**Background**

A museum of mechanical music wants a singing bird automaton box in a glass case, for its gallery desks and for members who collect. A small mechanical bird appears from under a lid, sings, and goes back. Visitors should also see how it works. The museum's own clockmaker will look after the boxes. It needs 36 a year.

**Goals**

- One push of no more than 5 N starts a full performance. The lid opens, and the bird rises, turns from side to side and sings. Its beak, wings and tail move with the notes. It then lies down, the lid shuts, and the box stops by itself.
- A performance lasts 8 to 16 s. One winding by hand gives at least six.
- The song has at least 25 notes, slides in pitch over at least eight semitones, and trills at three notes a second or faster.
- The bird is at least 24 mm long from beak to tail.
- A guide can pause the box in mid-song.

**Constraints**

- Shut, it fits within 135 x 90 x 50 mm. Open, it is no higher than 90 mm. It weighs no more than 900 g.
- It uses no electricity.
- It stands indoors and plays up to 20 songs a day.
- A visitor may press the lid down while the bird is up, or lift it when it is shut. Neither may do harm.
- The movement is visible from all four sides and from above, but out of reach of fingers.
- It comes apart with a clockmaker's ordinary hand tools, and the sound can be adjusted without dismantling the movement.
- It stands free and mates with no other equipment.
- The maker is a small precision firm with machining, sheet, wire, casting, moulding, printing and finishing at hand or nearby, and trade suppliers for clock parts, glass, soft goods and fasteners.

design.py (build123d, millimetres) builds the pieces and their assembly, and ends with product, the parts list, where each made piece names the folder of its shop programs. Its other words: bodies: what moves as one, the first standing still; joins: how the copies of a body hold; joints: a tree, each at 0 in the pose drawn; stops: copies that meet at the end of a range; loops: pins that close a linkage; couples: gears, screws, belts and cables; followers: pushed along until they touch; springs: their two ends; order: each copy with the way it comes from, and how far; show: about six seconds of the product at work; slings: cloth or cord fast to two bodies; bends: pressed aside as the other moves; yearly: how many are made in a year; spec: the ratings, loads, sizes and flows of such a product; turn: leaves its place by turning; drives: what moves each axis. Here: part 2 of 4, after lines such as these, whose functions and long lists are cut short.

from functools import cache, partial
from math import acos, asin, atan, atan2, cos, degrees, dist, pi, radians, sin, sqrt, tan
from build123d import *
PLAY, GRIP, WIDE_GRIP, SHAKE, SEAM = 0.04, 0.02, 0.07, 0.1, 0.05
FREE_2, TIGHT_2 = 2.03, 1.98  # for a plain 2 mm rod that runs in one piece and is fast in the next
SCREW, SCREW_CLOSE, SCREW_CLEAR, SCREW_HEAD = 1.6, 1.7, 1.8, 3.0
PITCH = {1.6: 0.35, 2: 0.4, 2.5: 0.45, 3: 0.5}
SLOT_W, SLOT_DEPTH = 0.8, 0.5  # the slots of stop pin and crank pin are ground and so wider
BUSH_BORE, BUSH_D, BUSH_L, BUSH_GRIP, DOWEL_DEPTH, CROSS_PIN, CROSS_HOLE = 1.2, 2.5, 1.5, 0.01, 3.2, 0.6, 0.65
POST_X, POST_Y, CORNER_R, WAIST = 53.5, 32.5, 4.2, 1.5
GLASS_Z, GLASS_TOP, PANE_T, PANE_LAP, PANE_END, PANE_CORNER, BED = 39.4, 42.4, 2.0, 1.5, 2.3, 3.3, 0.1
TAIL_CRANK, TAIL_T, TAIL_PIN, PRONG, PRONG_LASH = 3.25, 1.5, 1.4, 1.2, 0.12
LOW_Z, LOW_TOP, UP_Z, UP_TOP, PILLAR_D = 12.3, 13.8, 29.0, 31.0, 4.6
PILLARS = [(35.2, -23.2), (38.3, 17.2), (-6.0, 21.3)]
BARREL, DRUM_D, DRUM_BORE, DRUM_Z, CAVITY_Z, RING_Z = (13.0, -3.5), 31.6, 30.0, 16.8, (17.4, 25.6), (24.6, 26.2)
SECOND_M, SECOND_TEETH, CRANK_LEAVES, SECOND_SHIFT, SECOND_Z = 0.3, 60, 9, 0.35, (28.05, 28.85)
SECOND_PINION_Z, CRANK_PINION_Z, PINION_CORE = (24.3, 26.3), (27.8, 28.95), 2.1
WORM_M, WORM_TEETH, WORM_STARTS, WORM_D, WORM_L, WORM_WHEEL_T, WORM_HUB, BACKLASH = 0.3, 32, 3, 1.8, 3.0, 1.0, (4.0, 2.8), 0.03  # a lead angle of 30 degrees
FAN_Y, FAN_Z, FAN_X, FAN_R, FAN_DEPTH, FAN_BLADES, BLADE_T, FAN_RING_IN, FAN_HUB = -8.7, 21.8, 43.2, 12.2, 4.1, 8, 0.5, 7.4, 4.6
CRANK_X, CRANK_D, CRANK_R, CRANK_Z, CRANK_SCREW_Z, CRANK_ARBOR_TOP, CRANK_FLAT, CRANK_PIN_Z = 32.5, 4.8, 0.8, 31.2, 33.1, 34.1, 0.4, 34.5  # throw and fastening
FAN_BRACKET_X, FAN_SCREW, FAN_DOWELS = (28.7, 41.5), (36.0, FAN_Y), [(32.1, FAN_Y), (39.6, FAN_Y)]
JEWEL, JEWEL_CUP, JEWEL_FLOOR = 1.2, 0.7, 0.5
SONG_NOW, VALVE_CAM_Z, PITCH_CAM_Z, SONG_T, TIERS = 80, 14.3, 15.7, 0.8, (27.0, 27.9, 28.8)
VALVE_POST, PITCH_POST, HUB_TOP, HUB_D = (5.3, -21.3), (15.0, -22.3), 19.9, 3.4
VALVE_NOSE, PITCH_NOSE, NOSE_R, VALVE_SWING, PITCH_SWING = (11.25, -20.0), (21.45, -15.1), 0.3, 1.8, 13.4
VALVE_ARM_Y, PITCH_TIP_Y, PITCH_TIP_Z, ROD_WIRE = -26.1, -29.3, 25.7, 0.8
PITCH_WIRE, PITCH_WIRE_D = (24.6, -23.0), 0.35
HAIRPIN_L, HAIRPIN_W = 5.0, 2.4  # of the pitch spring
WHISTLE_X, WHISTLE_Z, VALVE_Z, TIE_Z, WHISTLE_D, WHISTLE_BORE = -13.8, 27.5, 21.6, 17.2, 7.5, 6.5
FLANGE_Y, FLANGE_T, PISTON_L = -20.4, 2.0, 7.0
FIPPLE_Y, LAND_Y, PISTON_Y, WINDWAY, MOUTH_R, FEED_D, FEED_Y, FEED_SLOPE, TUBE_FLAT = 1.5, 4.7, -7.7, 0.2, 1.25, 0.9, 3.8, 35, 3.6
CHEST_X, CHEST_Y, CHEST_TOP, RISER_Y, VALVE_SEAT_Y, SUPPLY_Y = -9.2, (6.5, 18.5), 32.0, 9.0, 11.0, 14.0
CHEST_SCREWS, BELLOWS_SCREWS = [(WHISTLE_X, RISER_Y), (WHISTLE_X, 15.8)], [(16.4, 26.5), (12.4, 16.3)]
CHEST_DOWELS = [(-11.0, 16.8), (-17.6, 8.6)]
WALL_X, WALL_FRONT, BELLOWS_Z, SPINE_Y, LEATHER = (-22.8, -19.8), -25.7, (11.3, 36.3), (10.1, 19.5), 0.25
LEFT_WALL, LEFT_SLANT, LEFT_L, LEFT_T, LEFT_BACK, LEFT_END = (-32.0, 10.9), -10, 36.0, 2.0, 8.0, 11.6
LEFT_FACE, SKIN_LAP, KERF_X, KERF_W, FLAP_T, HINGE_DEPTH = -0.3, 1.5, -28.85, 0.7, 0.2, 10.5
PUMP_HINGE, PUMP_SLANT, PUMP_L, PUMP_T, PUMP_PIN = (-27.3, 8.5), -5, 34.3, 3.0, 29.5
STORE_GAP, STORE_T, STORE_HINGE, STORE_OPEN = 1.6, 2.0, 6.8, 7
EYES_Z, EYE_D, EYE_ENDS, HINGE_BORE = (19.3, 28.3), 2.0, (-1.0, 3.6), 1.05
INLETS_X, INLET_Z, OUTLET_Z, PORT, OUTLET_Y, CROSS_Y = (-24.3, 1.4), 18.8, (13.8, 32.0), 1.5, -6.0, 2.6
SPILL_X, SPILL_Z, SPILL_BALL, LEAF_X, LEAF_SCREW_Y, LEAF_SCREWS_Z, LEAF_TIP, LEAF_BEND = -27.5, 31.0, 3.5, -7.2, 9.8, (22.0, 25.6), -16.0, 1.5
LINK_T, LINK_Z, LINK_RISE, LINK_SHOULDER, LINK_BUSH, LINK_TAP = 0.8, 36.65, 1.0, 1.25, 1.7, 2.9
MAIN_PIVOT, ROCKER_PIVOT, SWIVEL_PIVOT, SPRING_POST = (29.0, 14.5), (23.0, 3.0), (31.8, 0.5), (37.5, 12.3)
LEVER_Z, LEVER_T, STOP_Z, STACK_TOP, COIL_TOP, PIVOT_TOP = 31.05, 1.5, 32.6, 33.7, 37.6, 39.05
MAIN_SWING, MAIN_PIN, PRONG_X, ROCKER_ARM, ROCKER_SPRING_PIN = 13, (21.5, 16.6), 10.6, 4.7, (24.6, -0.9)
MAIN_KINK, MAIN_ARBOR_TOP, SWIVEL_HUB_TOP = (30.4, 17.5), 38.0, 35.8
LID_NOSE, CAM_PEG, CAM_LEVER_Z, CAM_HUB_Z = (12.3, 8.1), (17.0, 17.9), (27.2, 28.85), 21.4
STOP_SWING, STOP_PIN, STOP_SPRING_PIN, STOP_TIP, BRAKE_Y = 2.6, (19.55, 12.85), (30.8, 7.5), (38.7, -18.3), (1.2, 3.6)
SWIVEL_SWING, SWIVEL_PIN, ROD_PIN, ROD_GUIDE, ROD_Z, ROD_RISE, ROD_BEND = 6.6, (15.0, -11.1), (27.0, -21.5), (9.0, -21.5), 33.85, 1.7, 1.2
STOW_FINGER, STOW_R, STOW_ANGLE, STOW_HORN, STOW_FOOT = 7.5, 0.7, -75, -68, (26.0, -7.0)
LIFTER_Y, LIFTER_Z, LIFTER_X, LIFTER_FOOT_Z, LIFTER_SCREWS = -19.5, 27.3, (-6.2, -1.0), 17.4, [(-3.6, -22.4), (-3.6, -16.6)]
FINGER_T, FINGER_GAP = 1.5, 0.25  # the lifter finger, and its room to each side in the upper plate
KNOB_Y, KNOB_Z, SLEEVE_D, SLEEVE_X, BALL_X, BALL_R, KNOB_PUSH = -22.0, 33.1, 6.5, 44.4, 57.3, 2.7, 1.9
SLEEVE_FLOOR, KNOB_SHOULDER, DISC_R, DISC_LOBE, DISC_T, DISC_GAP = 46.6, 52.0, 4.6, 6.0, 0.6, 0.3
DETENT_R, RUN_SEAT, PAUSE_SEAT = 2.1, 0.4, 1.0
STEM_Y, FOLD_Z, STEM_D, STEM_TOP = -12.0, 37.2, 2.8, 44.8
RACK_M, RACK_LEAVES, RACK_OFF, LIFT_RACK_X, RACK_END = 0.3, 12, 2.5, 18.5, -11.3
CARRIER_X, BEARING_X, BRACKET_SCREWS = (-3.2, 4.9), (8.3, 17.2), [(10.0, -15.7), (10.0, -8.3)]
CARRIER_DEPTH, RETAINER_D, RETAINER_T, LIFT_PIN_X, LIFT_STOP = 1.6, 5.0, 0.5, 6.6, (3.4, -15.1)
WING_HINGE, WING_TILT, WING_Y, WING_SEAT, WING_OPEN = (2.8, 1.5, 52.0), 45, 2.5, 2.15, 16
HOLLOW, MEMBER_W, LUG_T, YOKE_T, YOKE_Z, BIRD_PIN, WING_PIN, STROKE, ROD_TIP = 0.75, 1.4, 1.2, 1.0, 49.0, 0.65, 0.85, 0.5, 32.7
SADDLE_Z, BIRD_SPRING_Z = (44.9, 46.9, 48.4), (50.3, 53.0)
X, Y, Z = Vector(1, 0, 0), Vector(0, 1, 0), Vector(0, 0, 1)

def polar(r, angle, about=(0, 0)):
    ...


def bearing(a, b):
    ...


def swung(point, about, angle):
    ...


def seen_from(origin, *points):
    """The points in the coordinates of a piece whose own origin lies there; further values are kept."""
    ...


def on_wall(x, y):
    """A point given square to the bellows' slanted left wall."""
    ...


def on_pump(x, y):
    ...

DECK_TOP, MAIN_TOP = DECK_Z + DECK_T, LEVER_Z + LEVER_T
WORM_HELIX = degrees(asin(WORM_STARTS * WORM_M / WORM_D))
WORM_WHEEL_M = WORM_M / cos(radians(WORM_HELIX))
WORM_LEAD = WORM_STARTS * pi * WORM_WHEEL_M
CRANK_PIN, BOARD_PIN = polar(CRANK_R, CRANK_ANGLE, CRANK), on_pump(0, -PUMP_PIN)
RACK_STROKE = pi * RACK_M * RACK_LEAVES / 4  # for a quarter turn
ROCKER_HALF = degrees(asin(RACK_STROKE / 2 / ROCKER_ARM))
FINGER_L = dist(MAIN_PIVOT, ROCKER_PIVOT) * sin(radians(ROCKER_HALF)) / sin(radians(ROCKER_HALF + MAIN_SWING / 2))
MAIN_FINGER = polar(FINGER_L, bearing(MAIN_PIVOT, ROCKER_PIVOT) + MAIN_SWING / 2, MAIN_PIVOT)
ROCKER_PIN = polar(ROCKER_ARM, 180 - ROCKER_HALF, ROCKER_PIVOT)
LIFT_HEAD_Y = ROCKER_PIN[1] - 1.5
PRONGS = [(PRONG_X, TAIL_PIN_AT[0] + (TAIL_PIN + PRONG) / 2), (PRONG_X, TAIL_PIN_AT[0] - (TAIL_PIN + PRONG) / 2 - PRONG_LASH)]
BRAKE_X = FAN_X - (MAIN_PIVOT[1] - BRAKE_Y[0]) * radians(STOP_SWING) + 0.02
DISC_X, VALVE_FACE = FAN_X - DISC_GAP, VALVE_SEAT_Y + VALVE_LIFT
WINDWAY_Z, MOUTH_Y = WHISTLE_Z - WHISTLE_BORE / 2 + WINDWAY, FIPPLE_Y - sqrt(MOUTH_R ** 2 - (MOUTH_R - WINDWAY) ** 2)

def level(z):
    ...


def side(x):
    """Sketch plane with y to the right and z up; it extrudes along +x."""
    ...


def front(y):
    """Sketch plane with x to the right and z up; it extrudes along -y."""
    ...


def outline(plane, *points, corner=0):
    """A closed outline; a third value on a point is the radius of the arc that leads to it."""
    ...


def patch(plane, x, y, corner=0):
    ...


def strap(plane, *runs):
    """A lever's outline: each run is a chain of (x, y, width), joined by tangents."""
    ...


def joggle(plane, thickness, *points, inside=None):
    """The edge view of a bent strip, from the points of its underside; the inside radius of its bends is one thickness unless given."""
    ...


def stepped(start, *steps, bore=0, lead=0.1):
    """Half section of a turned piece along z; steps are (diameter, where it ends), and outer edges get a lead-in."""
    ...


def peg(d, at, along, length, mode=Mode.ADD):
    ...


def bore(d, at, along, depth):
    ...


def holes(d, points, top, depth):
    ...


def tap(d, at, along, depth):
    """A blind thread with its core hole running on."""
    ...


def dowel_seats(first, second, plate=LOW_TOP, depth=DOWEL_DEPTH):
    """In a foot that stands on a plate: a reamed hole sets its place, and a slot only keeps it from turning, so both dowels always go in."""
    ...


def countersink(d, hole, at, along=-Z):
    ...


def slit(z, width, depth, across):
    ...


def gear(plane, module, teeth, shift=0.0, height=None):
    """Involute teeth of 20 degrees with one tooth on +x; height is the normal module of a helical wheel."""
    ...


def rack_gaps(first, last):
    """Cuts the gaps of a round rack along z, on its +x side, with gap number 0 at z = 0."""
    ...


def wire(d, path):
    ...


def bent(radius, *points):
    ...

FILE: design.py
def make_second_wheel():
    with BuildPart() as p:
        extrude(gear(level(SECOND_Z[0]), SECOND_M, SECOND_TEETH, -SECOND_SHIFT), SECOND_Z[1] - SECOND_Z[0])
        peg(3.6, (0, 0, SECOND_Z[0]), -Z, SECOND_Z[0] - SECOND_PINION_Z[1])
        holes(2, [(0, 0)], UP_Z, 3)
    return p.part


def make_crank_arbor():
    """The crank's set screw bears on the flat, on -x."""
    (low, high), seat = CRANK_PINION_Z, FAN_Z + WORM_WHEEL_T / 2
    with BuildPart() as p:
        revolve(stepped(LOW_Z + SHAKE, (BUSH_BORE - PLAY, LOW_TOP + 0.05), (2.4, seat - WORM_HUB[1]), (2.5 + GRIP, seat), (3.2, seat + 0.5), (PINION_CORE, high), (BUSH_BORE - PLAY, CRANK_ARBOR_TOP)), Axis.Z)
        extrude(gear(level(low), SECOND_M, CRANK_LEAVES, SECOND_SHIFT), high - low)
        extrude(patch(level(CRANK_SCREW_Z - 1), (-1, -CRANK_FLAT), (-1, 1)), 3, mode=Mode.SUBTRACT)
    return p.part


def make_worm_wheel():
    twist = degrees(WORM_WHEEL_T * tan(radians(WORM_HELIX)) / (WORM_WHEEL_M * WORM_TEETH / 2))
    with BuildPart() as p:
        teeth = gear(level(-WORM_WHEEL_T / 2).rotated((0, 0, -twist / 2)), WORM_WHEEL_M, WORM_TEETH, height=WORM_M)
        add(Solid.extrude_linear_with_rotation(teeth.face(), (0, 0, 0), (0, 0, WORM_WHEEL_T), twist))
        peg(WORM_HUB[0], (0, 0, WORM_WHEEL_T / 2), -Z, WORM_HUB[1])
        holes(2.5, [(0, 0)], WORM_WHEEL_T / 2, WORM_HUB[1])
    return p.part


def worm_gap():
    """Root radius, tip radius, width of the thread's gap at the root, and the flank's slope."""
    slope = tan(radians(20)) * WORM_WHEEL_M / WORM_M
    return WORM_D / 2 - 1.25 * WORM_M, WORM_D / 2 + WORM_M, WORM_LEAD / WORM_STARTS / 2 + 2 * BACKLASH - 2.5 * WORM_M * slope, slope


def worm_blank():
    """Along z, with z = 0 at the wheel's centre; its thrust goes through a point into the jewel."""
    (root, tip, *_), at, half, pivot = worm_gap(), lambda x: x - CRANK_X, WORM_L / 2, (JEWEL_CUP - PLAY) / 2
    point, shoulder = at(FAN_BRACKET_X[0] + JEWEL_FLOOR), at(FAN_BRACKET_X[0] + JEWEL + 0.35)
    with BuildPart() as p:
        revolve(outline(Plane.XZ, (0, point), (0.05, point), (pivot, point + 0.2), (pivot, shoulder), (0, shoulder)), Axis.Z)
        revolve(stepped(shoulder, (2 * root - 0.05, -half), (2 * tip, half), (2 * root - 0.05, half + 1.8), (2.0, at(FAN_BRACKET_X[1] - BUSH_L) - SHAKE),
                        (BUSH_BORE - PLAY, at(FAN_X + FAN_DEPTH))), Axis.Z)
    return p.part


def make_worm():
    root, tip, width, slope = worm_gap()
    flare = width / 2 + (tip + 0.1 - root) * slope
    with BuildPart() as p:
        add(worm_blank())
        section = outline(Plane.XZ, (root, -width / 2), (tip + 0.1, -flare), (tip + 0.1, flare), (root, width / 2))
        turn = Solid.sweep(section.face(), Wire([Edge.make_helix(WORM_LEAD, WORM_LEAD, root)]), is_frenet=True)
        zone = Solid.make_cylinder(2, WORM_L + 0.2, level(-WORM_L / 2 - 0.1))
        for start in range(WORM_STARTS):
            for k in (-2, -1, 0, 1):
                gap = turn.moved(Location((0, 0, k * WORM_LEAD), (0, 0, start * 360 / WORM_STARTS))) & zone
                if gap:
                    add(gap, mode=Mode.SUBTRACT)
    return p.part


def make_fan_bracket():
    """Two dowels set the depth of the worm in its wheel; the round seat lies under the mesh."""
    (x0, x1), foot, deck, w = FAN_BRACKET_X, FAN_DOWELS[0][0] - 1.6, FAN_Z - 1.6, 3.8
    with BuildPart() as p:
        extrude(outline(front(FAN_Y + w / 2), (foot, LOW_TOP), (x1, LOW_TOP), (x1, FAN_Z + 2), (x1 - 2, FAN_Z + 2), (x1 - 2, deck), (foot, deck)), w)
        extrude(outline(front(FAN_Y + 1), (foot, deck - 2.2), (foot, deck), (x0 + JEWEL, deck), (x0 + JEWEL, FAN_Z + 1.1), (x0, FAN_Z + 1.1), (x0, deck - 2.2)), 2)
        bore(BUSH_D, (x1 - 2, FAN_Y, FAN_Z), X, 2)
        bore(JEWEL + SEAM, (x0, FAN_Y, FAN_Z), X, JEWEL)
        dowel_seats(*FAN_DOWELS)
        tap(SCREW, (*FAN_SCREW, LOW_TOP), Z, 3.2)
    return p.part


def make_pivot_bush():
    """An r6 seat."""
    with BuildPart() as p:
        revolve(stepped(0, (BUSH_D + BUSH_GRIP, BUSH_L), bore=BUSH_BORE), Axis.Z)
    return p.part


def make_jewel():
    with BuildPart() as p:
        revolve(stepped(0, (JEWEL, JEWEL)), Axis.Z)
        bore(JEWEL_CUP, (0, 0, JEWEL_FLOOR), Z, JEWEL)
    return p.part


def make_fan():
    with BuildPart() as p:
        revolve(patch(Plane.XZ, (FAN_RING_IN, FAN_R), (0, 0.6)), Axis.Z)
        with BuildSketch():
            Circle(FAN_HUB / 2)
            with PolarLocations(FAN_R / 2, FAN_BLADES):
                Rectangle(FAN_R - 0.2, BLADE_T)
        extrude(amount=FAN_DEPTH)
        holes(BUSH_BORE, [(0, 0)], FAN_DEPTH, FAN_DEPTH)
    return p.part


def make_crank():
    top = LINK_Z - 0.05
    with BuildPart() as p:
        revolve(stepped(CRANK_Z, (CRANK_D, top)), Axis.Z)
        holes(BUSH_BORE, [(0, 0)], CRANK_ARBOR_TOP, 3)
        holes(1.05, [(CRANK_R, 0)], top, top - CRANK_PIN_Z)
        bore(SCREW, (0, 0, CRANK_SCREW_Z), -X, 3)
    return p.part


def make_crank_pin():
    """Thin, so that little of the short throw is lost in friction."""
    head = LINK_Z + LINK_T + SHAKE
    with BuildPart() as p:
        revolve(stepped(CRANK_PIN_Z, (1, head), (3.5, head + 0.45), (SCREW_HEAD, head + 1.5)), Axis.Z)
        slit(head + 1.5, SLOT_W, SLOT_DEPTH, 3)
    return p.part


def make_pump_link():
    (x0, _), (x1, _), high = BOARD_PIN, CRANK_PIN, LINK_Z + LINK_RISE
    with BuildPart() as p:
        extrude(strap(level(LINK_Z - 1), [(*BOARD_PIN, 4.2), (x0 + 3, -20.6, 2.6), (-12, -19.6, 2.6), (5, -20.3, 2.6), (15, -18.8, 2.6), (23, -15.9, 2.6), (x1 - 3, -14.5, 2.6), (*CRANK_PIN, 4.2)]), 4)
        extrude(joggle(front(0), LINK_T, (x0 - 4, LINK_Z), (x0 + 3.6, LINK_Z), (x0 + 6.6, high), (x1 - 7, high), (x1 - 4, LINK_Z), (x1 + 4, LINK_Z)), 30, mode=Mode.INTERSECT)
        holes(2.5, [BOARD_PIN], high + 1, 3)
        holes(1.05, [CRANK_PIN], high + 1, 3)
    return p.part


def flanged_bush(shoulder):
    """A screw clamps it on z = 0, and a link runs under its flange."""
    with BuildPart() as p:
        revolve(stepped(0, (2.5 - PLAY, shoulder), (3.5, LINK_BUSH), bore=SCREW_CLOSE), Axis.Z)
    return p.part


def make_link_bush():
    return flanged_bush(LINK_SHOULDER)


def make_rod_bush():
    return flanged_bush(LINK_T + SHAKE)


# ---- Song levers ----

def make_song_post():
    with BuildPart() as p:
        revolve(stepped(LOW_Z, (2 + GRIP, LOW_TOP), (3, VALVE_CAM_Z - 0.05), (2 - PLAY, HUB_TOP + SHAKE), (1.5, HUB_TOP + SHAKE + 0.5), (2 - PLAY, HUB_TOP + 1.3)), Axis.Z)
    return p.part


def song_hub(lever_z):
    with BuildPart() as p:
        revolve(stepped(VALVE_CAM_Z - 0.05, (3 + GRIP, lever_z + SONG_T), (4.2, lever_z + SONG_T + 0.45), (HUB_D, HUB_TOP), bore=2), Axis.Z)
    return p.part


def make_valve_hub():
    return song_hub(VALVE_CAM_Z)


def make_pitch_hub():
    return song_hub(PITCH_CAM_Z)


def fold(plane, centre, start, thickness, width, inside=None):
    """A quarter bend from the angle start onward; its inside radius is one thickness unless given."""
    inside = inside or thickness
    arc = lambda out, k: polar(inside + out, start + 90 * k, centre)
    extrude(outline(plane, (*arc(0, 0), inside), arc(thickness, 0), (*arc(thickness, 1), -inside - thickness), arc(0, 1)), width)


def make_valve_lever():
    """A flat foot with the nose, and an upright arm whose paddle pushes the valve."""
    t, z = SONG_T, VALVE_CAM_Z
    nose, (paddle_x, y) = seen_from(VALVE_POST, VALVE_NOSE, (WHISTLE_X, VALVE_ARM_Y))
    x0, x1, knee = -10.6, -6.6, z + 2 * t
    with BuildPart() as p:
        extrude(strap(level(z), [(x0 + 1, y + t + 1, 2), (-4, -1.6, 2), (0, 0, 4.8), (3.6, -0.1, 1.6), (nose[0] - 0.15, nose[1] - 1.1, 1.5), (*nose, 2 * NOSE_R)]), t)
        extrude(patch(level(z), (x0, x1), (y + t, y + t + 1.4)), t)
        fold(side(x0), (y + t, knee), 180, t, x1 - x0)
        extrude(outline(front(y), (x0, knee), (x1, knee), (x1 - 0.6, knee + 0.5), (x0 + 0.3, knee + 1.1), (paddle_x + 0.9, VALVE_Z + 0.1), (paddle_x + 0.4, VALVE_Z - 1.3), (x0 - 0.5, knee + 0.1)), t)
        extrude(strap(front(y), [(paddle_x, VALVE_Z, 3.2), (paddle_x + 2, VALVE_Z - 1.5, 1.5)]), t)
        holes(3, [(0, 0)], z + t, t)
    return p.part


def at_tip(inward, aside):
    """A point on the pitch lever, measured from the piston rod's hook toward the post and toward the whistle."""
    way = bearing((WHISTLE_X, PITCH_TIP_Y), PITCH_POST)
    return polar(aside, way + 90, polar(inward, way, (WHISTLE_X, PITCH_TIP_Y)))


def make_pitch_lever():
    """The piston rod's hook hangs through a closed slot in its raised tip, and is driven both ways."""
    z, at = PITCH_CAM_Z, lambda *points: seen_from(PITCH_POST, *points)
    nose, tail, tip_x = at(PITCH_NOSE), at((PITCH_WIRE[0], PITCH_WIRE[1] + 1.95)), WHISTLE_X - PITCH_POST[0]
    slot = at(at_tip(-0.05, 0), at_tip(0.9, 0))
    with BuildPart() as p:
        extrude(strap(level(z - 1), [*((*end, 2.6) for end in slot), at((*at_tip(3.6, -1), 1.6)), (-15, -5.5, 1.8), (-9.5, -4.5, 1.8), (-4.5, -2.5, 2), (0, 0, 4.4), (5, 0.2, 2), (*tail, 2), (tail[0] + 1.4, tail[1], 2)],
                      [(*tail, 2), (nose[0] + 0.75, nose[1] - 1.1, 1.4), (*nose, 2 * NOSE_R)]), 14)
        extrude(joggle(front(10), SONG_T, (tip_x - 3, PITCH_TIP_Z), (tip_x + 4.8, PITCH_TIP_Z), (-13.5, z), (15, z)), 25, mode=Mode.INTERSECT)
        extrude(strap(level(PITCH_TIP_Z), [(*end, ROD_WIRE + 0.2) for end in slot]), SONG_T, mode=Mode.SUBTRACT)
        holes(3, [(0, 0)], z + 1, 2)
    return p.part


PITCH_SPRING_PATH = [(0, HAIRPIN_W, UP_TOP - SHAKE), *((x, y, UP_Z - 0.8) for x, y in ((0, HAIRPIN_W), (-HAIRPIN_L, HAIRPIN_W), (-HAIRPIN_L, 0), (0, 0))),
                     (0, 0, UP_Z - 2.2), (0, 0.88, PITCH_CAM_Z - 0.8)]


def make_pitch_spring():
    """An upright wire, kinked toward the lever's tail. A level hairpin under the upper plate twists, and brings the root in line with the lever's push."""
    with BuildPart() as p:
        wire(PITCH_WIRE_D, bent(0.8, *PITCH_SPRING_PATH))
    return p.part


# ---- Whistle ----

def on_feed(along):
    """A point of the slanted feed, measured from where it opens into the windway."""
    return WHISTLE_X, *polar(along, FEED_SLOPE, (FEED_Y, WINDWAY_Z))


FEED_L = (RISER_Y - FEED_Y) / cos(radians(FEED_SLOPE))
FEED = FEED_D, on_feed(-0.7), Vector(0, *polar(1, FEED_SLOPE)), FEED_L + 0.9


def make_valve_block():
    """Air comes in from the left, passes the valve's seat, climbs the riser and comes down a slanted feed to the windway, a flat under the fipple.
    The whistle's tube slips over the fipple and seals on the greased round land behind the flat."""
    (y0, y1), x = CHEST_Y, WHISTLE_X
    with BuildPart() as p:
        extrude(patch(front(y1), (WALL_X[1], CHEST_X), (LOW_TOP, CHEST_TOP)), y1 - y0)
        peg(WHISTLE_BORE - PLAY, (x, y0, WHISTLE_Z), -Y, y0 - FIPPLE_Y)
        extrude(patch(front(LAND_Y), (x - 2, x + 2), (WINDWAY_Z - 1, WINDWAY_Z)), LAND_Y - FIPPLE_Y, mode=Mode.SUBTRACT)
        bore(4, (x, y1, VALVE_Z), -Y, y1 - VALVE_SEAT_Y)
        bore(2.2, (x, y1, VALVE_Z), -Y, y1 - RISER_Y + 0.9)
        bore(1.05, (x, y1, VALVE_Z), -Y, y1 - y0)
        bore(2, (WALL_X[1], SUPPLY_Y, VALVE_Z), X, x - WALL_X[1])
        bore(SCREW - PITCH[SCREW], (x, RISER_Y, LOW_TOP), Z, on_feed(FEED_L)[2] + 0.5 - LOW_TOP)
        bore(*FEED)
        bore(3.05, (x, y0, TIE_Z), Y, 1.2)
        bore(SCREW, (*CHEST_SCREWS[0], LOW_TOP), Z, 3.2)
        tap(SCREW, (*CHEST_SCREWS[1], LOW_TOP), Z, 3.2)
        dowel_seats(*CHEST_DOWELS)
        for y, z in BELLOWS_SCREWS:
            bore(SCREW_CLEAR, (CHEST_X, y, z), -X, CHEST_X - WALL_X[1])
    return p.part


def make_valve_plug():
    with BuildPart() as p:
        revolve(stepped(0, (4 + GRIP, 2), (5, 2.6)), Axis.Z)
    return p.part


def make_valve_head():
    with BuildPart() as p:
        revolve(stepped(0, (3.4, 1), (2.1, 2.2), bore=1.05), Axis.Z)
    return p.part


VALVE_STEM_L = VALVE_FACE + 2 - VALVE_ARM_Y


def make_valve_stem():
    with BuildPart() as p:
        revolve(stepped(0, (1, VALVE_STEM_L)), Axis.Z)
    return p.part


def make_whistle_tube():
    """Along z from its open end; the round notch leaves a bevelled lip in line with the windway's jet, and the flat in the flange turns it to the windway."""
    length = CHEST_Y[0] - FLANGE_Y
    with BuildPart() as p:
        revolve(stepped(0, (WHISTLE_D, length), bore=WHISTLE_BORE), Axis.Z)
        bore(2 * MOUTH_R, (-5, WHISTLE_Z - WINDWAY_Z + MOUTH_R, MOUTH_Y - FLANGE_Y), X, 10)
        extrude(patch(level(0), (-2, 2), (TUBE_FLAT, WHISTLE_D)), FLANGE_T, mode=Mode.SUBTRACT)
    return p.part


def make_whistle_flange():
    r, flat = (WHISTLE_D + SEAM) / 2, TUBE_FLAT + SEAM / 2
    half = sqrt(r ** 2 - flat ** 2)
    with BuildPart() as p:
        extrude(strap(level(0), [(0, WHISTLE_Z, 8.7), (0, VALVE_Z, 3.2), (0, TIE_Z, 5.4)]), FLANGE_T)
        extrude(outline(level(0), (-half, WHISTLE_Z - flat, -r), (half, WHISTLE_Z - flat), (r, WHISTLE_Z, -r), (0, WHISTLE_Z + r, -r), (-r, WHISTLE_Z, -r)), FLANGE_T, mode=Mode.SUBTRACT)
        holes(1.1, [(0, VALVE_Z)], FLANGE_T, FLANGE_T)
        holes(2.5, [(0, TIE_Z)], FLANGE_T, FLANGE_T)
    return p.part


def make_whistle_tie():
    length = CHEST_Y[0] - FLANGE_Y
    with BuildPart() as p:
        revolve(stepped(SHAKE, (2.5 - PLAY, FLANGE_T), (4.6, length), (3, length + 1)), Axis.Z)
        tap(SCREW, (0, 0, SHAKE), Z, 4.5)
    return p.part


def make_piston():
    with BuildPart() as p:
        revolve(stepped(0, (WHISTLE_BORE - PLAY, PISTON_L)), Axis.Z)
        bore(ROD_WIRE + SEAM, (0, 0, 0), Z, 2.5)
    return p.part


PISTON_ROD_PATH = [(0, PISTON_Y - PISTON_L + 2.3, 0), (0, PITCH_TIP_Y, 0), (0, PITCH_TIP_Y, -3.4)]


def make_piston_rod():
    with BuildPart() as p:
        wire(ROD_WIRE, bent(1, *PISTON_ROD_PATH))
    return p.part


# ---- Bellows ----

STORE_X = -LEFT_T - STORE_GAP - STORE_T / 2


def make_bellows_wall():
    (x0, x1) = WALL_X
    with BuildPart() as p:
        extrude(patch(side(x0), (WALL_FRONT, SPINE_Y[1]), BELLOWS_Z), x1 - x0)
        bore(2, (x1, SUPPLY_Y, VALVE_Z), -X, x1 - x0)
        for y, z in BELLOWS_SCREWS:
            bore(SCREW_CLEAR, (x1, y, z), -X, x1 - x0)
    return p.part


def spine_holes():
    """Diameter, mouth, direction and depth of what is drilled across the spine: inlets, the right chamber's outlet, the supply, seats and the spill pin."""
    (y0, y1), cross, along = SPINE_Y, on_wall(0, CROSS_Y), Vector(*polar(1, LEFT_SLANT + 90))
    return [(PORT, (INLETS_X[0], y0, INLET_Z), Y, 11.5), (PORT, (*on_wall(INLETS_X[1], LEFT_FACE), INLET_Z), along, 12.8),
            (PORT, (cross[0] - 0.2, cross[1], OUTLET_Z[0]), X, INLETS_X[0] + 1.1 - cross[0]), (1.3, (INLETS_X[0], y0, OUTLET_Z[0]), Y, cross[1] + 0.3 - y0),
            (2, (WALL_X[0], SUPPLY_Y, VALVE_Z), -X, 10), (HINGE_BORE, (SPILL_X, y0, BELLOWS_Z[1] - 1.1), Y, 8.2),
            *((EYE_D + SEAM, (*on_pump(0, y0 - PUMP_HINGE[1]), z), Vector(*polar(1, PUMP_SLANT + 90)), PUMP_HINGE[1] + EYE_ENDS[1] - y0) for z in EYES_Z)]


def spine_threads():
    """Mouth, direction and depth of the threads for both walls."""
    return [*(((WALL_X[0], y, z), -X, 3.0) for y, z in BELLOWS_SCREWS), *(((*on_wall(0, LEAF_SCREW_Y), z), Vector(*polar(1, LEFT_SLANT)), 3.2) for z in LEAF_SCREWS_Z)]


def make_bellows_spine():
    """Both fixed walls are screwed to it; it holds the ducts and the spill valve. The leather between the two pump chambers is glued into its kerf."""
    (low, high), (y0, y1) = BELLOWS_Z, SPINE_Y
    kink = on_wall((on_wall(0, LEFT_FACE)[1] - y0) / sin(radians(-LEFT_SLANT)), LEFT_FACE)
    with BuildPart() as p:
        extrude(outline(level(low), (WALL_X[0], y1), on_wall(0, LEFT_END), on_wall(0, LEFT_FACE), kink, (WALL_X[0], y0)), high - low)
        extrude(patch(level(low), (KERF_X - KERF_W / 2, KERF_X + KERF_W / 2), (y0 - 1, y0 + SKIN_LAP + 0.1)), high - low, mode=Mode.SUBTRACT)
        holes(SPILL_BALL + 0.3, [(SPILL_X, SUPPLY_Y)], high, high - SPILL_Z)
        holes(PORT, [(SPILL_X, SUPPLY_Y)], high, high - VALVE_Z - 0.3)
        for d, mouth, way, depth in spine_holes():
            bore(d, Vector(mouth) - way * 0.3, way, depth + 0.3)
        for thread in spine_threads():
            tap(SCREW, *thread)
    return p.part


def make_reservoir_wall():
    """Square to the left wall, like all of the reservoir."""
    supply = (SUPPLY_Y - LEFT_WALL[1]) / cos(radians(LEFT_SLANT))
    with BuildPart() as p:
        extrude(patch(side(-LEFT_T), (-LEFT_L, LEFT_END), BELLOWS_Z), LEFT_T)
        for d, y, z in [(PORT, CROSS_Y, OUTLET_Z[0]), (PORT, OUTLET_Y, OUTLET_Z[1]), (2, supply, VALVE_Z), *((SCREW_CLEAR, LEAF_SCREW_Y, z) for z in LEAF_SCREWS_Z)]:
            bore(d, (0, y, z), -X, LEFT_T)
    return p.part


def back_holes():
    return [*((SCREW_CLEAR, (LEAF_X, LEAF_SCREW_Y, z), X, 6) for z in LEAF_SCREWS_Z), *((EYE_D + SEAM, (STORE_X, LEFT_BACK, z), Y, STORE_HINGE + EYE_ENDS[1] - LEFT_BACK) for z in EYES_Z)]


def make_reservoir_back():
    with BuildPart() as p:
        extrude(patch(level(BELLOWS_Z[0]), (LEAF_X, -LEFT_T), (LEFT_BACK, LEFT_END)), BELLOWS_Z[1] - BELLOWS_Z[0])
        for hole in back_holes():
            bore(*hole)
    return p.part


def make_hinge_eye():
    with BuildPart() as p:
        revolve(stepped(EYE_ENDS[0], (EYE_D, EYE_ENDS[1])), Axis.Z)
        bore(HINGE_BORE, (0, -EYE_D, 0), Y, 2 * EYE_D)
    return p.part


def board(thickness, length, back):
    """A moving board along -y, hinged on z in two eyes."""
    low, high = BELLOWS_Z
    extrude(patch(side(-thickness / 2), (-length, back), BELLOWS_Z), thickness)
    for z in EYES_Z:
        extrude(patch(side(-thickness / 2), (EYE_ENDS[0] - 0.3, back), (z - EYE_D / 2 - SHAKE, z + EYE_D / 2 + SHAKE)), thickness, mode=Mode.SUBTRACT)
    bore(HINGE_BORE, (0, 0, high), -Z, HINGE_DEPTH)
    bore(HINGE_BORE, (0, 0, low), Z, HINGE_DEPTH)


def make_pump_board():
    with BuildPart() as p:
        board(PUMP_T, PUMP_L, 1.25)
        tap(SCREW, (0, -PUMP_PIN, BELLOWS_Z[1]), -Z, LINK_TAP)
    return p.part


def make_reservoir_board():
    with BuildPart() as p:
        board(STORE_T, LEFT_L + STORE_HINGE, 1.0)
    return p.part


def pleat(first, second, deep, lean):
    """Rows of an inward fold between two board faces, each given by its front and rear point, from right to left."""
    middle = [((a[0] + b[0]) / 2, (a[1] + b[1]) / 2) for a, b in zip(first, second)]
    valley = lambda dx: [(x + dx, y) for x, y in middle]
    return [(*first, 0, -lean), (*valley(0.55), deep, -lean), (*valley(-0.55), deep, lean), (*second, 0, lean)]


def skin_rows(name):
    """Rows across a chamber, the span in x that trims its skin, and y of the face that closes it. The right skin is square to the case, the others to the left wall.
    A row is a front point, a rear point, the depth of the pleat at the front, and the way that the leather's thickness shifts it along x."""
    wall = lambda x, back=5: [(x, -LEFT_L), (x, back)]
    pump = lambda x: [on_pump(x, -PUMP_L), on_pump(x, 6)]
    square = lambda points: [swung(seen_from(LEFT_WALL, q), (0, 0), -LEFT_SLANT) for q in points]
    if name == "right":
        fixed = lambda x: [(x, WALL_FRONT), (x, SPINE_Y[0] + 4)]
        return [(*fixed(WALL_X[1] + 2), 0, 0), *pleat(fixed(WALL_X[0]), pump(PUMP_T / 2), 3.6, 0.55), (*pump(-PUMP_T / 2), 0, -1)], (-40, WALL_X[1]), SPINE_Y[0]
    if name == "left":
        face = square(pump(-PUMP_T / 2 - 2 * LEATHER))
        return [(*face, 0, 1), *pleat([(x - 0.4, y) for x, y in face], wall(0), 4.0, 0.55), (*wall(-LEFT_T - 1), 0, 0)], (-LEFT_T / 2, 20), LEFT_FACE
    back = LEFT_BACK + 4
    return [(*wall(1, back), 0, 0), *pleat(wall(-LEFT_T, back), wall(-LEFT_T - STORE_GAP, back), 3.4, 0.95), (*wall(STORE_X - STORE_T / 2, back), 0, -1)], (LEAF_X, -LEFT_T / 2), LEFT_BACK


def former(name, grow=0):
    """The shape that a skin is folded over, or with grow its outside. The pleats run out at the closing face, so the leather lies flat behind it."""
    (rows, _, face), (low, high), sections = skin_rows(name), BELLOWS_Z, []
    for start, end, deep, shift in rows:
        way, aside = (Vector(end) - Vector(start)).normalized(), X * shift * grow
        line = [(Vector(start) + way * (deep - grow), deep), (Vector(start) + way * ((face - start[1]) / way.Y), 0), (Vector(end), 0)]
        sections.append(Wire.make_polygon([*(q + aside + Z * (low + inset - grow) for q, inset in line), *(q + aside + Z * (high - inset + grow) for q, inset in line[::-1])]))
    with BuildPart() as p:
        add(Solid.make_loft(sections, ruled=True))
        if name == "reservoir":
            extrude(patch(level(low - grow), (LEAF_X - 2, STORE_X), (face - grow, rows[0][1][1])), high - low + 2 * grow)
    return p.part


def skin(name):
    """It is glued over the edges of its boards, and laps on to the spine or the reservoir's back all round."""
    _, span, face = skin_rows(name)
    with BuildPart() as p:
        add(former(name, LEATHER))
        extrude(patch(level(0), span, (-50, face + SKIN_LAP)), 50, mode=Mode.INTERSECT)
        add(former(name), mode=Mode.SUBTRACT)
        if name == "right":
            holes(3, [BOARD_PIN], BELLOWS_Z[1] + 1, 1.5)
    return p.part


def make_right_skin():
    return skin("right")


def make_left_skin():
    return skin("left")


def make_reservoir_skin():
    return skin("reservoir")


def make_valve_flap():
    """Its round end lies over the port and lifts at 50 Pa; its far end is glued."""
    with BuildPart() as p:
        extrude(strap(level(0), [(0, 0, 2.3), (5.5, 0, 2.3)]), FLAP_T)
    return p.part


def make_reservoir_spring():
    """A leaf square to the left wall, set in toward the board."""
    t, middle, skin_x = 0.3, sum(LEAF_SCREWS_Z) / 2, STORE_X - STORE_T / 2 - LEATHER
    with BuildPart() as p:
        extrude(strap(side(-10), [(LEAF_SCREW_Y, z, 3.6) for z in LEAF_SCREWS_Z], [(LEAF_SCREW_Y, middle, 3), (LEAF_TIP + 1.5, middle, 3)]), 6)
        extrude(joggle(Plane(origin=(0, 0, 30), x_dir=Y, z_dir=-Z), t, (LEAF_TIP - 0.01, skin_x - t), (LEFT_BACK - 3, LEAF_X - t), (LEAF_SCREW_Y + 4, LEAF_X - t), inside=LEAF_BEND), 12, mode=Mode.INTERSECT)
        for z in LEAF_SCREWS_Z:
            bore(SCREW_CLEAR, (LEAF_X, LEAF_SCREW_Y, z), -X, 1)
    return p.part


# ---- Levers on the upper plate ----

def screwed_post(journal_top):
    """A long screw clamps it on the upper plate; a lever runs on its foot, and a spring is coiled round its waist or leans on it."""
    with BuildPart() as p:
        revolve(stepped(UP_TOP, (2.5 - PLAY, journal_top), (3.1, COIL_TOP), (4, PIVOT_TOP), bore=SCREW_CLOSE), Axis.Z)
        countersink(SCREW_HEAD, SCREW_CLOSE, (0, 0, PIVOT_TOP))
    return p.part


def make_pivot_post():
    return screwed_post(STACK_TOP)


def make_swivel_post():
    return screwed_post(SWIVEL_HUB_TOP + 0.05)


def make_main_arbor():
    """Runs in both plates and keeps the main lever upright; the cam lever turns on it below and the stop lever above."""
    journal, groove = 2.5 - PLAY, CAM_HUB_Z - 0.5
    with BuildPart() as p:
        revolve(stepped(LOW_Z + SHAKE, (journal, groove), (1.5, CAM_HUB_Z), (journal, UP_TOP), (3 + GRIP, MAIN_TOP), (journal, MAIN_ARBOR_TOP)), Axis.Z)
        tap(SCREW, (0, 0, MAIN_ARBOR_TOP), -Z, 4.5)
    return p.part

def make_cam_lever():
    """Its nose follows the lid cam. The lid spring holds the main pin against its arm with 60 N mm, and gives
    when the lid has shut, when a finger lifts the lid, or when the bird is held."""
    at, (low, high), way = lambda *points: seen_from(MAIN_PIVOT, *points), CAM_LEVER_Z, bearing(MAIN_PIVOT, MAIN_PIN)
    face = [(*polar(along, way, polar(2.2, way - 90, MAIN_PIN)), 2.4) for along in (-2, 1)]
    with BuildPart() as p:
        extrude(strap(level(low), at((*MAIN_PIVOT, 5), *face, (*CAM_PEG, 3), (12.6, 13.5, 2.4), (*LID_NOSE, 2))), high - low)
        peg(HUB_D, (0, 0, CAM_HUB_Z), Z, low - CAM_HUB_Z)
        peg(2.2, (*at(CAM_PEG), CAM_HUB_Z - 0.4), Z, low - CAM_HUB_Z + 0.4)
        holes(2.5, [(0, 0)], high, high - CAM_HUB_Z)
    return p.part


def make_main_lever():
    """Its pin stands in both its springs, two prongs take the lid's tail and its finger swings the rocker."""
    at, t = lambda *points: seen_from(MAIN_PIVOT, *points), LEVER_T
    neck = polar(FINGER_L - 1.9, bearing(MAIN_PIVOT, MAIN_FINGER), MAIN_PIVOT)
    with BuildPart() as p:
        extrude(strap(level(LEVER_Z), at((*MAIN_PIVOT, 5.4), (*MAIN_PIN, 4), (14.5, 18.2, 2.8), (*PRONGS[1], 2.9), (*PRONGS[0], 2.9)),
                      at((*MAIN_PIVOT, 3.6), (*neck, 1.0), (*MAIN_FINGER, 1.0)), [(*at(MAIN_FINGER), 1.7)]), t)
        holes(PRONG + SEAM, at(*PRONGS), MAIN_TOP, t)
        holes(3, [(0, 0)], MAIN_TOP, t)
        holes(TIGHT_2, [at(MAIN_PIN)], MAIN_TOP, t)
    return p.part


def make_rocker():
    """The main lever's finger pushes its blade, its tall pin pushes the lift rack, and its own finger stows the bird if the lid is forced shut."""
    way, reach = bearing(ROCKER_PIVOT, MAIN_FINGER), dist(ROCKER_PIVOT, MAIN_FINGER)
    pin, spring_pin = seen_from(ROCKER_PIVOT, ROCKER_PIN, ROCKER_SPRING_PIN)
    with BuildPart() as p:
        extrude(strap(level(LEVER_Z), [(*pin, 2.2), (0, 0, 4.4), (*spring_pin, 1.8), (*polar(STOW_FINGER, STOW_ANGLE), 2 * STOW_R)]), 1)
        extrude(outline(level(LEVER_Z).rotated((0, 0, way)), (0, 0.85), (reach + 0.5, 0.85), (reach + 0.5, 1.7), (0, 2.2)), 1)
        peg(4, (0, 0, LEVER_Z), Z, STACK_TOP - 0.05 - LEVER_Z)
        peg(1.4, (*pin, LEVER_Z), Z, 4.3)
        peg(1.2, (*spring_pin, LEVER_Z), Z, 4.3)
        holes(2.5, [(0, 0)], STACK_TOP, 3)
    return p.part


def make_stop_lever():
    """Its pin rides the stop cam, its hanging finger brakes the fan, and the knob pushes its long arm."""
    at, t = lambda *points: seen_from(MAIN_PIVOT, *points), 1.0
    (x, y0), (_, y1) = at((BRAKE_X, BRAKE_Y[0]), (BRAKE_X, BRAKE_Y[1]))
    with BuildPart() as p:
        extrude(strap(level(STOP_Z), at((*STOP_PIN, 3.8), (24.5, 12.9, 2.4), (*MAIN_PIVOT, 5.6), (*STOP_SPRING_PIN, 3.8), (36.2, 3.0, 2.6), (38.6, -8, 2.2), (*STOP_TIP, 2.4))), t)
        extrude(patch(level(STOP_Z), (7, x - 2 * t), (y0, y1)), t)
        fold(front(y1), (x - 2 * t, STOP_Z - t), 0, t, y1 - y0)
        extrude(patch(side(x - t), (y0, y1), (FAN_Z - 1.5, STOP_Z - t)), t)
        holes(3.5, [(0, 0)], STOP_Z + t, t)
        holes(TIGHT_2, [at(STOP_SPRING_PIN)], STOP_Z + t, t)
        holes(2, [at(STOP_PIN)], STOP_Z + t, t)
    return p.part


def make_stop_hub():
    """A long bearing, which keeps the hanging pin and the brake finger from tipping; the stop spring lies under its flange."""
    top = MAIN_ARBOR_TOP - 0.05
    with BuildPart() as p:
        revolve(stepped(STOP_Z, (3.5 + GRIP, STOP_Z + 1), (3.8, top - 0.6), (4.6, top), bore=2.5), Axis.Z)
    return p.part


def make_stop_pin():
    with BuildPart() as p:
        revolve(stepped(RING_Z[1] + SHAKE, (2, STOP_Z - 0.4), (2 + GRIP, STOP_Z + 1), (4.4, 35.2), (3.6, 37.2), (4.4, PIVOT_TOP - 0.25)), Axis.Z)
        slit(PIVOT_TOP - 0.25, SLOT_W, SLOT_DEPTH, 3)
    return p.part


def make_swivel_lever():
    """In the first third of the lid's fall the rocker's finger pushes its horn to the stowing angle; then it runs along the arc and locks it there."""
    at, knee = lambda *points: seen_from(SWIVEL_PIVOT, *points), (25, -9.4)
    stowed, arc = swung(ROCKER_PIVOT, SWIVEL_PIVOT, -SWIVEL_SWING), STOW_FINGER + STOW_R + 0.02
    with BuildPart() as p:
        extrude(strap(level(LEVER_Z), at((*knee, 3), (*SWIVEL_PIN, 3.6)), at((*knee, 2.8), (*ROD_PIN, 3))), 0.95)
        extrude(outline(level(LEVER_Z), *at(knee, (24, -8.2), STOW_FOOT, polar(arc, STOW_HORN, stowed), (*polar(arc, STOW_ANGLE + 2 * ROCKER_HALF + 3, stowed), -arc), SWIVEL_PIVOT, (33.8, -0.4), (26.3, -10.6))), 0.95)
        peg(4.8, (0, 0, LEVER_Z), Z, SWIVEL_HUB_TOP - LEVER_Z)
        peg(3.4, (*at(ROD_PIN), LEVER_Z), Z, ROD_Z - 0.05 - LEVER_Z)
        holes(2.5, [(0, 0)], SWIVEL_HUB_TOP, 5)
        holes(TIGHT_2, [at(SWIVEL_PIN)], STACK_TOP, 3)
        holes(SCREW, [at(ROD_PIN)], ROD_Z, 3)
    return p.part


def make_drive_rod():
    """Its flag stands square to the fold axis, so the rack's head stays on it while the bird lies down.
    The rack's spring keeps its edge on the guide bush, under the flange. It is spring hard, and gives when the bird is turned by hand."""
    t, y, high, x, half, neck = LINK_T, ROD_PIN[1], ROD_Z + ROD_RISE, RACK_END, 1.5, (32.1, 34.3)
    behind = ROD_GUIDE[1] + (2.5 - PLAY) / 2 + 1.2
    with BuildPart() as p:
        extrude(strap(level(ROD_Z - 1), [(*ROD_PIN, 4.2), (ROD_PIN[0] - 4, y + 0.6, 2.4), (ROD_GUIDE[0] + RACK_STROKE + 1.5, behind, 2.4), (-1.5, behind, 2.4), (-8, y, 2 * half), (x - 1, y, 2 * half)]), 4)
        extrude(joggle(front(0), t, (x - 5, high), (-1, high), (2.4, ROD_Z), (ROD_PIN[0] + 4, ROD_Z), inside=ROD_BEND), 30, mode=Mode.INTERSECT)
        extrude(patch(level(ROD_Z), (x - 5, x + ROD_BEND), (y - 2, y + 2)), 4, mode=Mode.SUBTRACT)
        fold(front(y + half), (x + ROD_BEND, high - ROD_BEND), 90, t, 2 * half, ROD_BEND)
        extrude(outline(side(x - t), (y - half, high - ROD_BEND), (y - half, neck[0]), (STEM_Y + 0.5, neck[0]), (STEM_Y + 3.6, 35), (STEM_Y + 3.6, FOLD_Z + 1), (STEM_Y - 1, FOLD_Z + 1), (STEM_Y - 2.2, neck[1]),
                        (y + half, neck[1]), (y + half, high - ROD_BEND)), t)
        holes(2.55, [ROD_PIN], ROD_Z + t, t)
    return p.part


def make_guide_post():
    with BuildPart() as p:
        revolve(stepped(UP_Z + SHAKE, (2 + GRIP, UP_TOP), (3.6, ROD_Z - 0.05)), Axis.Z)
        tap(SCREW, (0, 0, ROD_Z - 0.05), -Z, LINK_TAP)
    return p.part


def leg(centre, radius, hand, pin, offset, past):
    """Where a leg leaves its coil, its heading, and its length, if it passes a pin at that offset to its left."""
    span, across = dist(centre, pin), offset - hand * radius
    heading = bearing(centre, pin) - degrees(asin(across / span))
    return polar(radius, heading - hand * 90), heading, sqrt(span ** 2 - across ** 2) + past


def torsion(name):
    """Wire, coil radius, hand, first height, pitch, degrees wound, and the lower and upper leg, about the spring's own post."""
    d, inside, centre, hand, z, turns, lower, upper = {
        "main": (0.7, 3.3, SPRING_POST, -1, UP_TOP + 0.45, 7, (PILLARS[1], SCREW_HEAD / 2), (MAIN_KINK, -0.35)),
        "lid": (0.9, 3.7, MAIN_PIVOT, 1, CAM_HUB_Z + 0.55, 4, (CAM_PEG, 1.1), (MAIN_PIN, 1.0)),
        "stop": (0.4, 4.0, MAIN_PIVOT, 1, STACK_TOP + 0.3, 6, (STOP_SPRING_PIN, 1.0), (ROCKER_PIVOT, 1.55)),
        "rocker": (0.3, 3.3, ROCKER_PIVOT, -1, STACK_TOP + 0.3, 6, (ROCKER_SPRING_PIN, 0.6), (SWIVEL_PIVOT, 1.55))}[name]
    radius, pitch = (inside + d) / 2, d + 0.05
    first = leg(centre, radius, -hand, lower[0], hand * (lower[1] + d / 2), 1.2)
    last = leg(centre, radius, hand, upper[0], -hand * (upper[1] + d / 2), 0 if name == "main" else 1.2)
    return d, radius, hand, z, pitch, 360 * turns + hand * (last[1] - first[1] - 180) % 360, first, last


def main_tail():
    """Heading and length of the main lever spring's last stretch, from its kink past the lever's pin."""
    span = dist(MAIN_KINK, MAIN_PIN)
    return bearing(MAIN_KINK, MAIN_PIN) - degrees(asin(1.35 / span)), span + 1.2


def torsion_legs(name):
    """Each leg from where it leaves the coil to its tip."""
    d, radius, hand, z, pitch, wound, first, last = torsion(name)
    lower, upper = [first[0], polar(first[2], first[1], first[0])], [last[0], polar(last[2], last[1], last[0])]
    if name == "main":
        upper.append(polar(*main_tail()[::-1], upper[1]))
    return [(*q, z) for q in lower], [(*q, z + pitch * wound / 360) for q in upper]


def torsion_spring(name):
    d, radius, hand, z, pitch, wound, *_ = torsion(name)
    lower, upper = torsion_legs(name)
    coil = Edge.make_helix(pitch, pitch * wound / 360, radius, (0, 0, z), lefthand=hand < 0).rotate(Axis.Z, bearing((0, 0), lower[0]))
    with BuildPart() as p:
        wire(d, Wire([Edge.make_line(*lower[::-1]), coil, *(bent(2, *upper).edges() if upper[2:] else [Edge.make_line(*upper)])]))
    return p.part


def make_main_lever_spring():
    return torsion_spring("main")


def make_lid_spring():
    return torsion_spring("lid")


def make_stop_spring():
    return torsion_spring("stop")


def make_rocker_spring():
    return torsion_spring("rocker")


# ---- Start knob, along z from the fan's side ----

def detents(turn=0):
    """The pause disc's two pegs, which lie in line with its lobes."""
    return [polar(DETENT_R, turn + way) for way in (90, 270)]


def make_knob_sleeve():
    """Two shallow seats in its inner end hold the knob at play, and two deep ones at pause."""
    end = POST_X + PANE_T / 2
    with BuildPart() as p:
        revolve(stepped(SLEEVE_X, (SLEEVE_D, end), bore=FREE_2, lead=0.2), Axis.Z)
        bore(3, (0, 0, end), -Z, end - SLEEVE_FLOOR)
        bore(5.5, (0, 0, end), -Z, end - (BALL_X - sqrt(BALL_R ** 2 - 1.5 ** 2) - KNOB_PUSH))
        for turn, seat in ((0, RUN_SEAT), (90, PAUSE_SEAT)):
            holes(1.5, detents(turn), SLEEVE_X + seat, seat)
    return p.part


def make_knob():
    neck = sqrt(BALL_R ** 2 - 1.48 ** 2)
    with BuildPart() as p:
        revolve(outline(Plane.XZ, (0, DISC_X - DISC_T), (0.9, DISC_X - DISC_T), (1, DISC_X - DISC_T + 0.1), (1, KNOB_SHOULDER), (1.48, KNOB_SHOULDER), (1.48, BALL_X - neck), (BALL_R, BALL_X, -BALL_R), (0, BALL_X + BALL_R, -BALL_R)), Axis.Z)
    return p.part


def make_pause_disc():
    """It stands behind the fan's ring, which lies toward +x. Pushed, it lifts the stop lever, and only then can it turn.
    A quarter turn either way drops its pegs into the deep seats, so that a lobe rests on the back of the ring and halts the song."""
    hub = SLEEVE_X + RUN_SEAT - PAUSE_SEAT
    with BuildPart() as p:
        extrude(strap(level(DISC_X - DISC_T), [(0, 0, 2 * DISC_R)], [(0, end * (DISC_LOBE - 2), 4) for end in (-1, 1)]), DISC_T)
        peg(2 * DETENT_R + 1.6, (0, 0, DISC_X), Z, hub - DISC_X)
        for at in detents():
            peg(1.3, (*at, hub), Z, PAUSE_SEAT)
        holes(TIGHT_2, [(0, 0)], SLEEVE_X, 3)
    return p.part


# ---- Lifter, lift and swivel ----

def make_lifter_block():
    with BuildPart() as p:
        extrude(patch(level(LIFTER_Z - 2.2), LIFTER_X, (LIFTER_Y - 4.6, LIFTER_Y + 4.6), 0.8), UP_Z - LIFTER_Z + 2.2)
        bore(FREE_2, (LIFTER_X[0], LIFTER_Y, LIFTER_Z), X, 6)
        holes(SCREW, LIFTER_SCREWS, UP_Z, 4)
    return p.part


def make_lifter_arbor():
    with BuildPart() as p:
        revolve(stepped(LIFTER_X[0] - 1.1, (2, 0.6), lead=0.2), Axis.Z)
    return p.part


def make_lifter_arm():
    """In the plane of y and z about its arbor; its foot lies on the valve lever."""
    foot = (VALVE_ARM_Y + 0.7 - LIFTER_Y, LIFTER_FOOT_Z - LIFTER_Z)
    with BuildPart() as p:
        extrude(strap(level(0), [(0, 0, 3.6), (-0.5, -5.2, 1.4), (*foot, 1.4)]), 1)
        holes(TIGHT_2, [(0, 0)], 1, 1)
    return p.part


def make_lifter_finger():
    top, reach = ROD_TIP - LIFTER_Z, STEM_Y - LIFTER_Y
    with BuildPart() as p:
        extrude(strap(level(0), [(0, 0, 3.6), (0.6, top - 1.3, 1.6), (reach + 0.6, top - 0.5, 1.0)]), FINGER_T)
        holes(TIGHT_2, [(0, 0)], 2, 2)
    return p.part


def make_lift_bracket():
    (x0, x1), rack_z = BEARING_X, FOLD_Z - RACK_OFF
    bridge = LEVER_Z + 1.3
    with BuildPart() as p:
        extrude(patch(level(UP_TOP), (x0, x0 + 3.4), (STEM_Y - 5.4, STEM_Y + 5.4)), 2.2)
        extrude(patch(level(bridge), (x0, x1), (STEM_Y - 2, STEM_Y + 2)), FOLD_Z + 2 - bridge)
        extrude(patch(level(bridge), (LIFT_RACK_X - 1.9, LIFT_RACK_X + 1.9), (STEM_Y - 4.6, STEM_Y + 5)), rack_z + 1.8 - bridge)
        extrude(patch(level(rack_z), (x1, x1 + 4), (STEM_Y - 2.4, STEM_Y + 2.4)), 4, mode=Mode.SUBTRACT)
        bore(2.5, (x0, STEM_Y, FOLD_Z), X, x1 - x0)
        bore(2, (LIFT_RACK_X, STEM_Y - 4.6, rack_z), Y, 9.6)
        holes(SCREW_CLEAR, BRACKET_SCREWS, UP_TOP + 2.2, 2.2)
    return p.part


def make_lift_shaft():
    (x0, x1) = BEARING_X
    with BuildPart() as p:
        revolve(stepped(x0 - 4.5, (2 + GRIP, x0 - SHAKE), (2.5 - PLAY, x1 + 0.05)), Axis.Z)
        extrude(gear(level(x1 + 0.05), RACK_M, RACK_LEAVES), 2.4)
        bore(CROSS_HOLE, (0, -2, LIFT_PIN_X), Y, 4)
    return p.part


def make_lift_stop():
    """The carrier's front edge lands on it when the bird stands upright, and a push on the bird ends here."""
    with BuildPart() as p:
        revolve(stepped(UP_Z + SHAKE, (2 + GRIP, UP_TOP), (2.5, FOLD_Z - CARRIER_DEPTH)), Axis.Z)
    return p.part


def make_lift_rack():
    """Along z with its teeth on +x; the rocker pushes its head."""
    with BuildPart() as p:
        revolve(stepped(-3, (2 - PLAY, LIFT_HEAD_Y - STEM_Y), (3, LIFT_HEAD_Y - STEM_Y + 0.8)), Axis.Z)
        rack_gaps(-1, 4)
    return p.part


def make_swivel_rack():
    with BuildPart() as p:
        revolve(stepped(RACK_END, (2.8, RACK_END + 0.6), (2 - PLAY, 4.8)), Axis.Z)
        rack_gaps(-5, 4)
    return p.part


def make_carrier():
    """About the fold axis."""
    (x0, x1), low = CARRIER_X, -CARRIER_DEPTH
    with BuildPart() as p:
        extrude(outline(side(x0), (-3, low), (3.6, low), (4.1, -1.1), (4.1, 1.2), (3.3, 2), (-2.2, 2), (-3, 1.2)), x1 - x0)
        peg(STEM_D, (0, 0, 0), Z, STEM_TOP - FOLD_Z)
        peg(2.9, (x1, 0, 0), X, BEARING_X[0] - 0.05 - x1)
        bore(RETAINER_D, (0, 0, low), Z, RETAINER_T)
        bore(4.5, (0, 0, low), Z, 2.7)
        bore(FREE_2, (0, 0, 0), Z, 9)
        bore(2, (x0, RACK_OFF, 0), X, x1 - x0)
        bore(2, (BEARING_X[0], 0, 0), -X, 5.3)
        bore(CROSS_HOLE, (LIFT_PIN_X, 0, 2), -Z, 4)
    return p.part


def make_spindle_retainer():
    """Closes the carrier under the pinion, so that the spindle stays in mesh and bears the bird being pushed on."""
    with BuildPart() as p:
        revolve(stepped(-CARRIER_DEPTH, (RETAINER_D - SEAM, RETAINER_T - CARRIER_DEPTH), bore=1.2, lead=0.05), Axis.Z)
    return p.part


def make_spindle():
    """The groove catches the saddle's glue before it reaches the bearing."""
    with BuildPart() as p:
        revolve(stepped(FOLD_Z + 1, (2, SADDLE_Z[0] + 0.4), (1.7, SADDLE_Z[0] + 1.3), (2, SADDLE_Z[2] - SHAKE)), Axis.Z)
        extrude(gear(level(FOLD_Z - 1), RACK_M, RACK_LEAVES), 2)
        bore(0.7, (0, 0, FOLD_Z - 1), Z, 14)
        bore(1.1, (0, 0, FOLD_Z - 1), Z, 6.5)
    return p.part


# ---- Bird ----

def make_saddle():
    low, belly, top = SADDLE_Z
    with BuildPart() as p:
        extrude(strap(level(low), [(0, 0, STEM_D), (-2.4, 0, 1.4)]), top - low)
        extrude(outline(front(2), (2, low), (2, top), (-3.2, top), (-3.2, belly), (-1.5, low)), 4, mode=Mode.INTERSECT)
        holes(FREE_2, [(0, 0)], top, top - low)
    return p.part


def evenly(rows, count):
    """Rows at even steps along the first two columns and the last, on a smooth curve through the given ones."""
    steps = [dist(a[:2], b[:2]) + abs(a[-1] - b[-1]) for a, b in zip(rows, rows[1:])]
    rates = [[(v - u) / h for u, v in zip(a, b)] for a, b, h in zip(rows, rows[1:], steps)]
    slopes = [rates[0], *([2 * m * n / (m + n) if m * n > 0 else 0 for m, n in zip(a, b)] for a, b in zip(rates, rates[1:])), rates[-1]]
    for s in (i * sum(steps) / (count - 1) for i in range(count)):
        k = 0
        while k < len(steps) - 1 and s > steps[k]:
            s, k = s - steps[k], k + 1
        t, h = s / steps[k], steps[k]
        yield [(1 + 2 * t) * (1 - t) ** 2 * a + t * (1 - t) ** 2 * h * m + t * t * (3 - 2 * t) * b + t * t * (t - 1) * h * n for a, b, m, n in zip(rows[k], rows[k + 1], slopes[k], slopes[k + 1])]


def half_oval(centre, across, bulge):
    centre, across, bulge = map(Vector, (centre, across, bulge))
    points = [centre + across * cos(k * pi / 8) + bulge * sin(k * pi / 8) for k in range(9)]
    rim = Edge.make_spline(points, [bulge * (pi / 8), bulge * (-pi / 8)], parameters=list(range(9)), scale=False)
    return Face(Wire([rim, Edge.make_line(points[-1], points[0])]))


def wing_plane(y):
    """Sketch plane at the shoulder: x along the wing's hinge, y up and back; it extrudes along -y."""
    return Plane((WING_HINGE[0], y, WING_HINGE[2]), x_dir=(cos(radians(WING_TILT)), 0, sin(radians(WING_TILT))), z_dir=-Y)
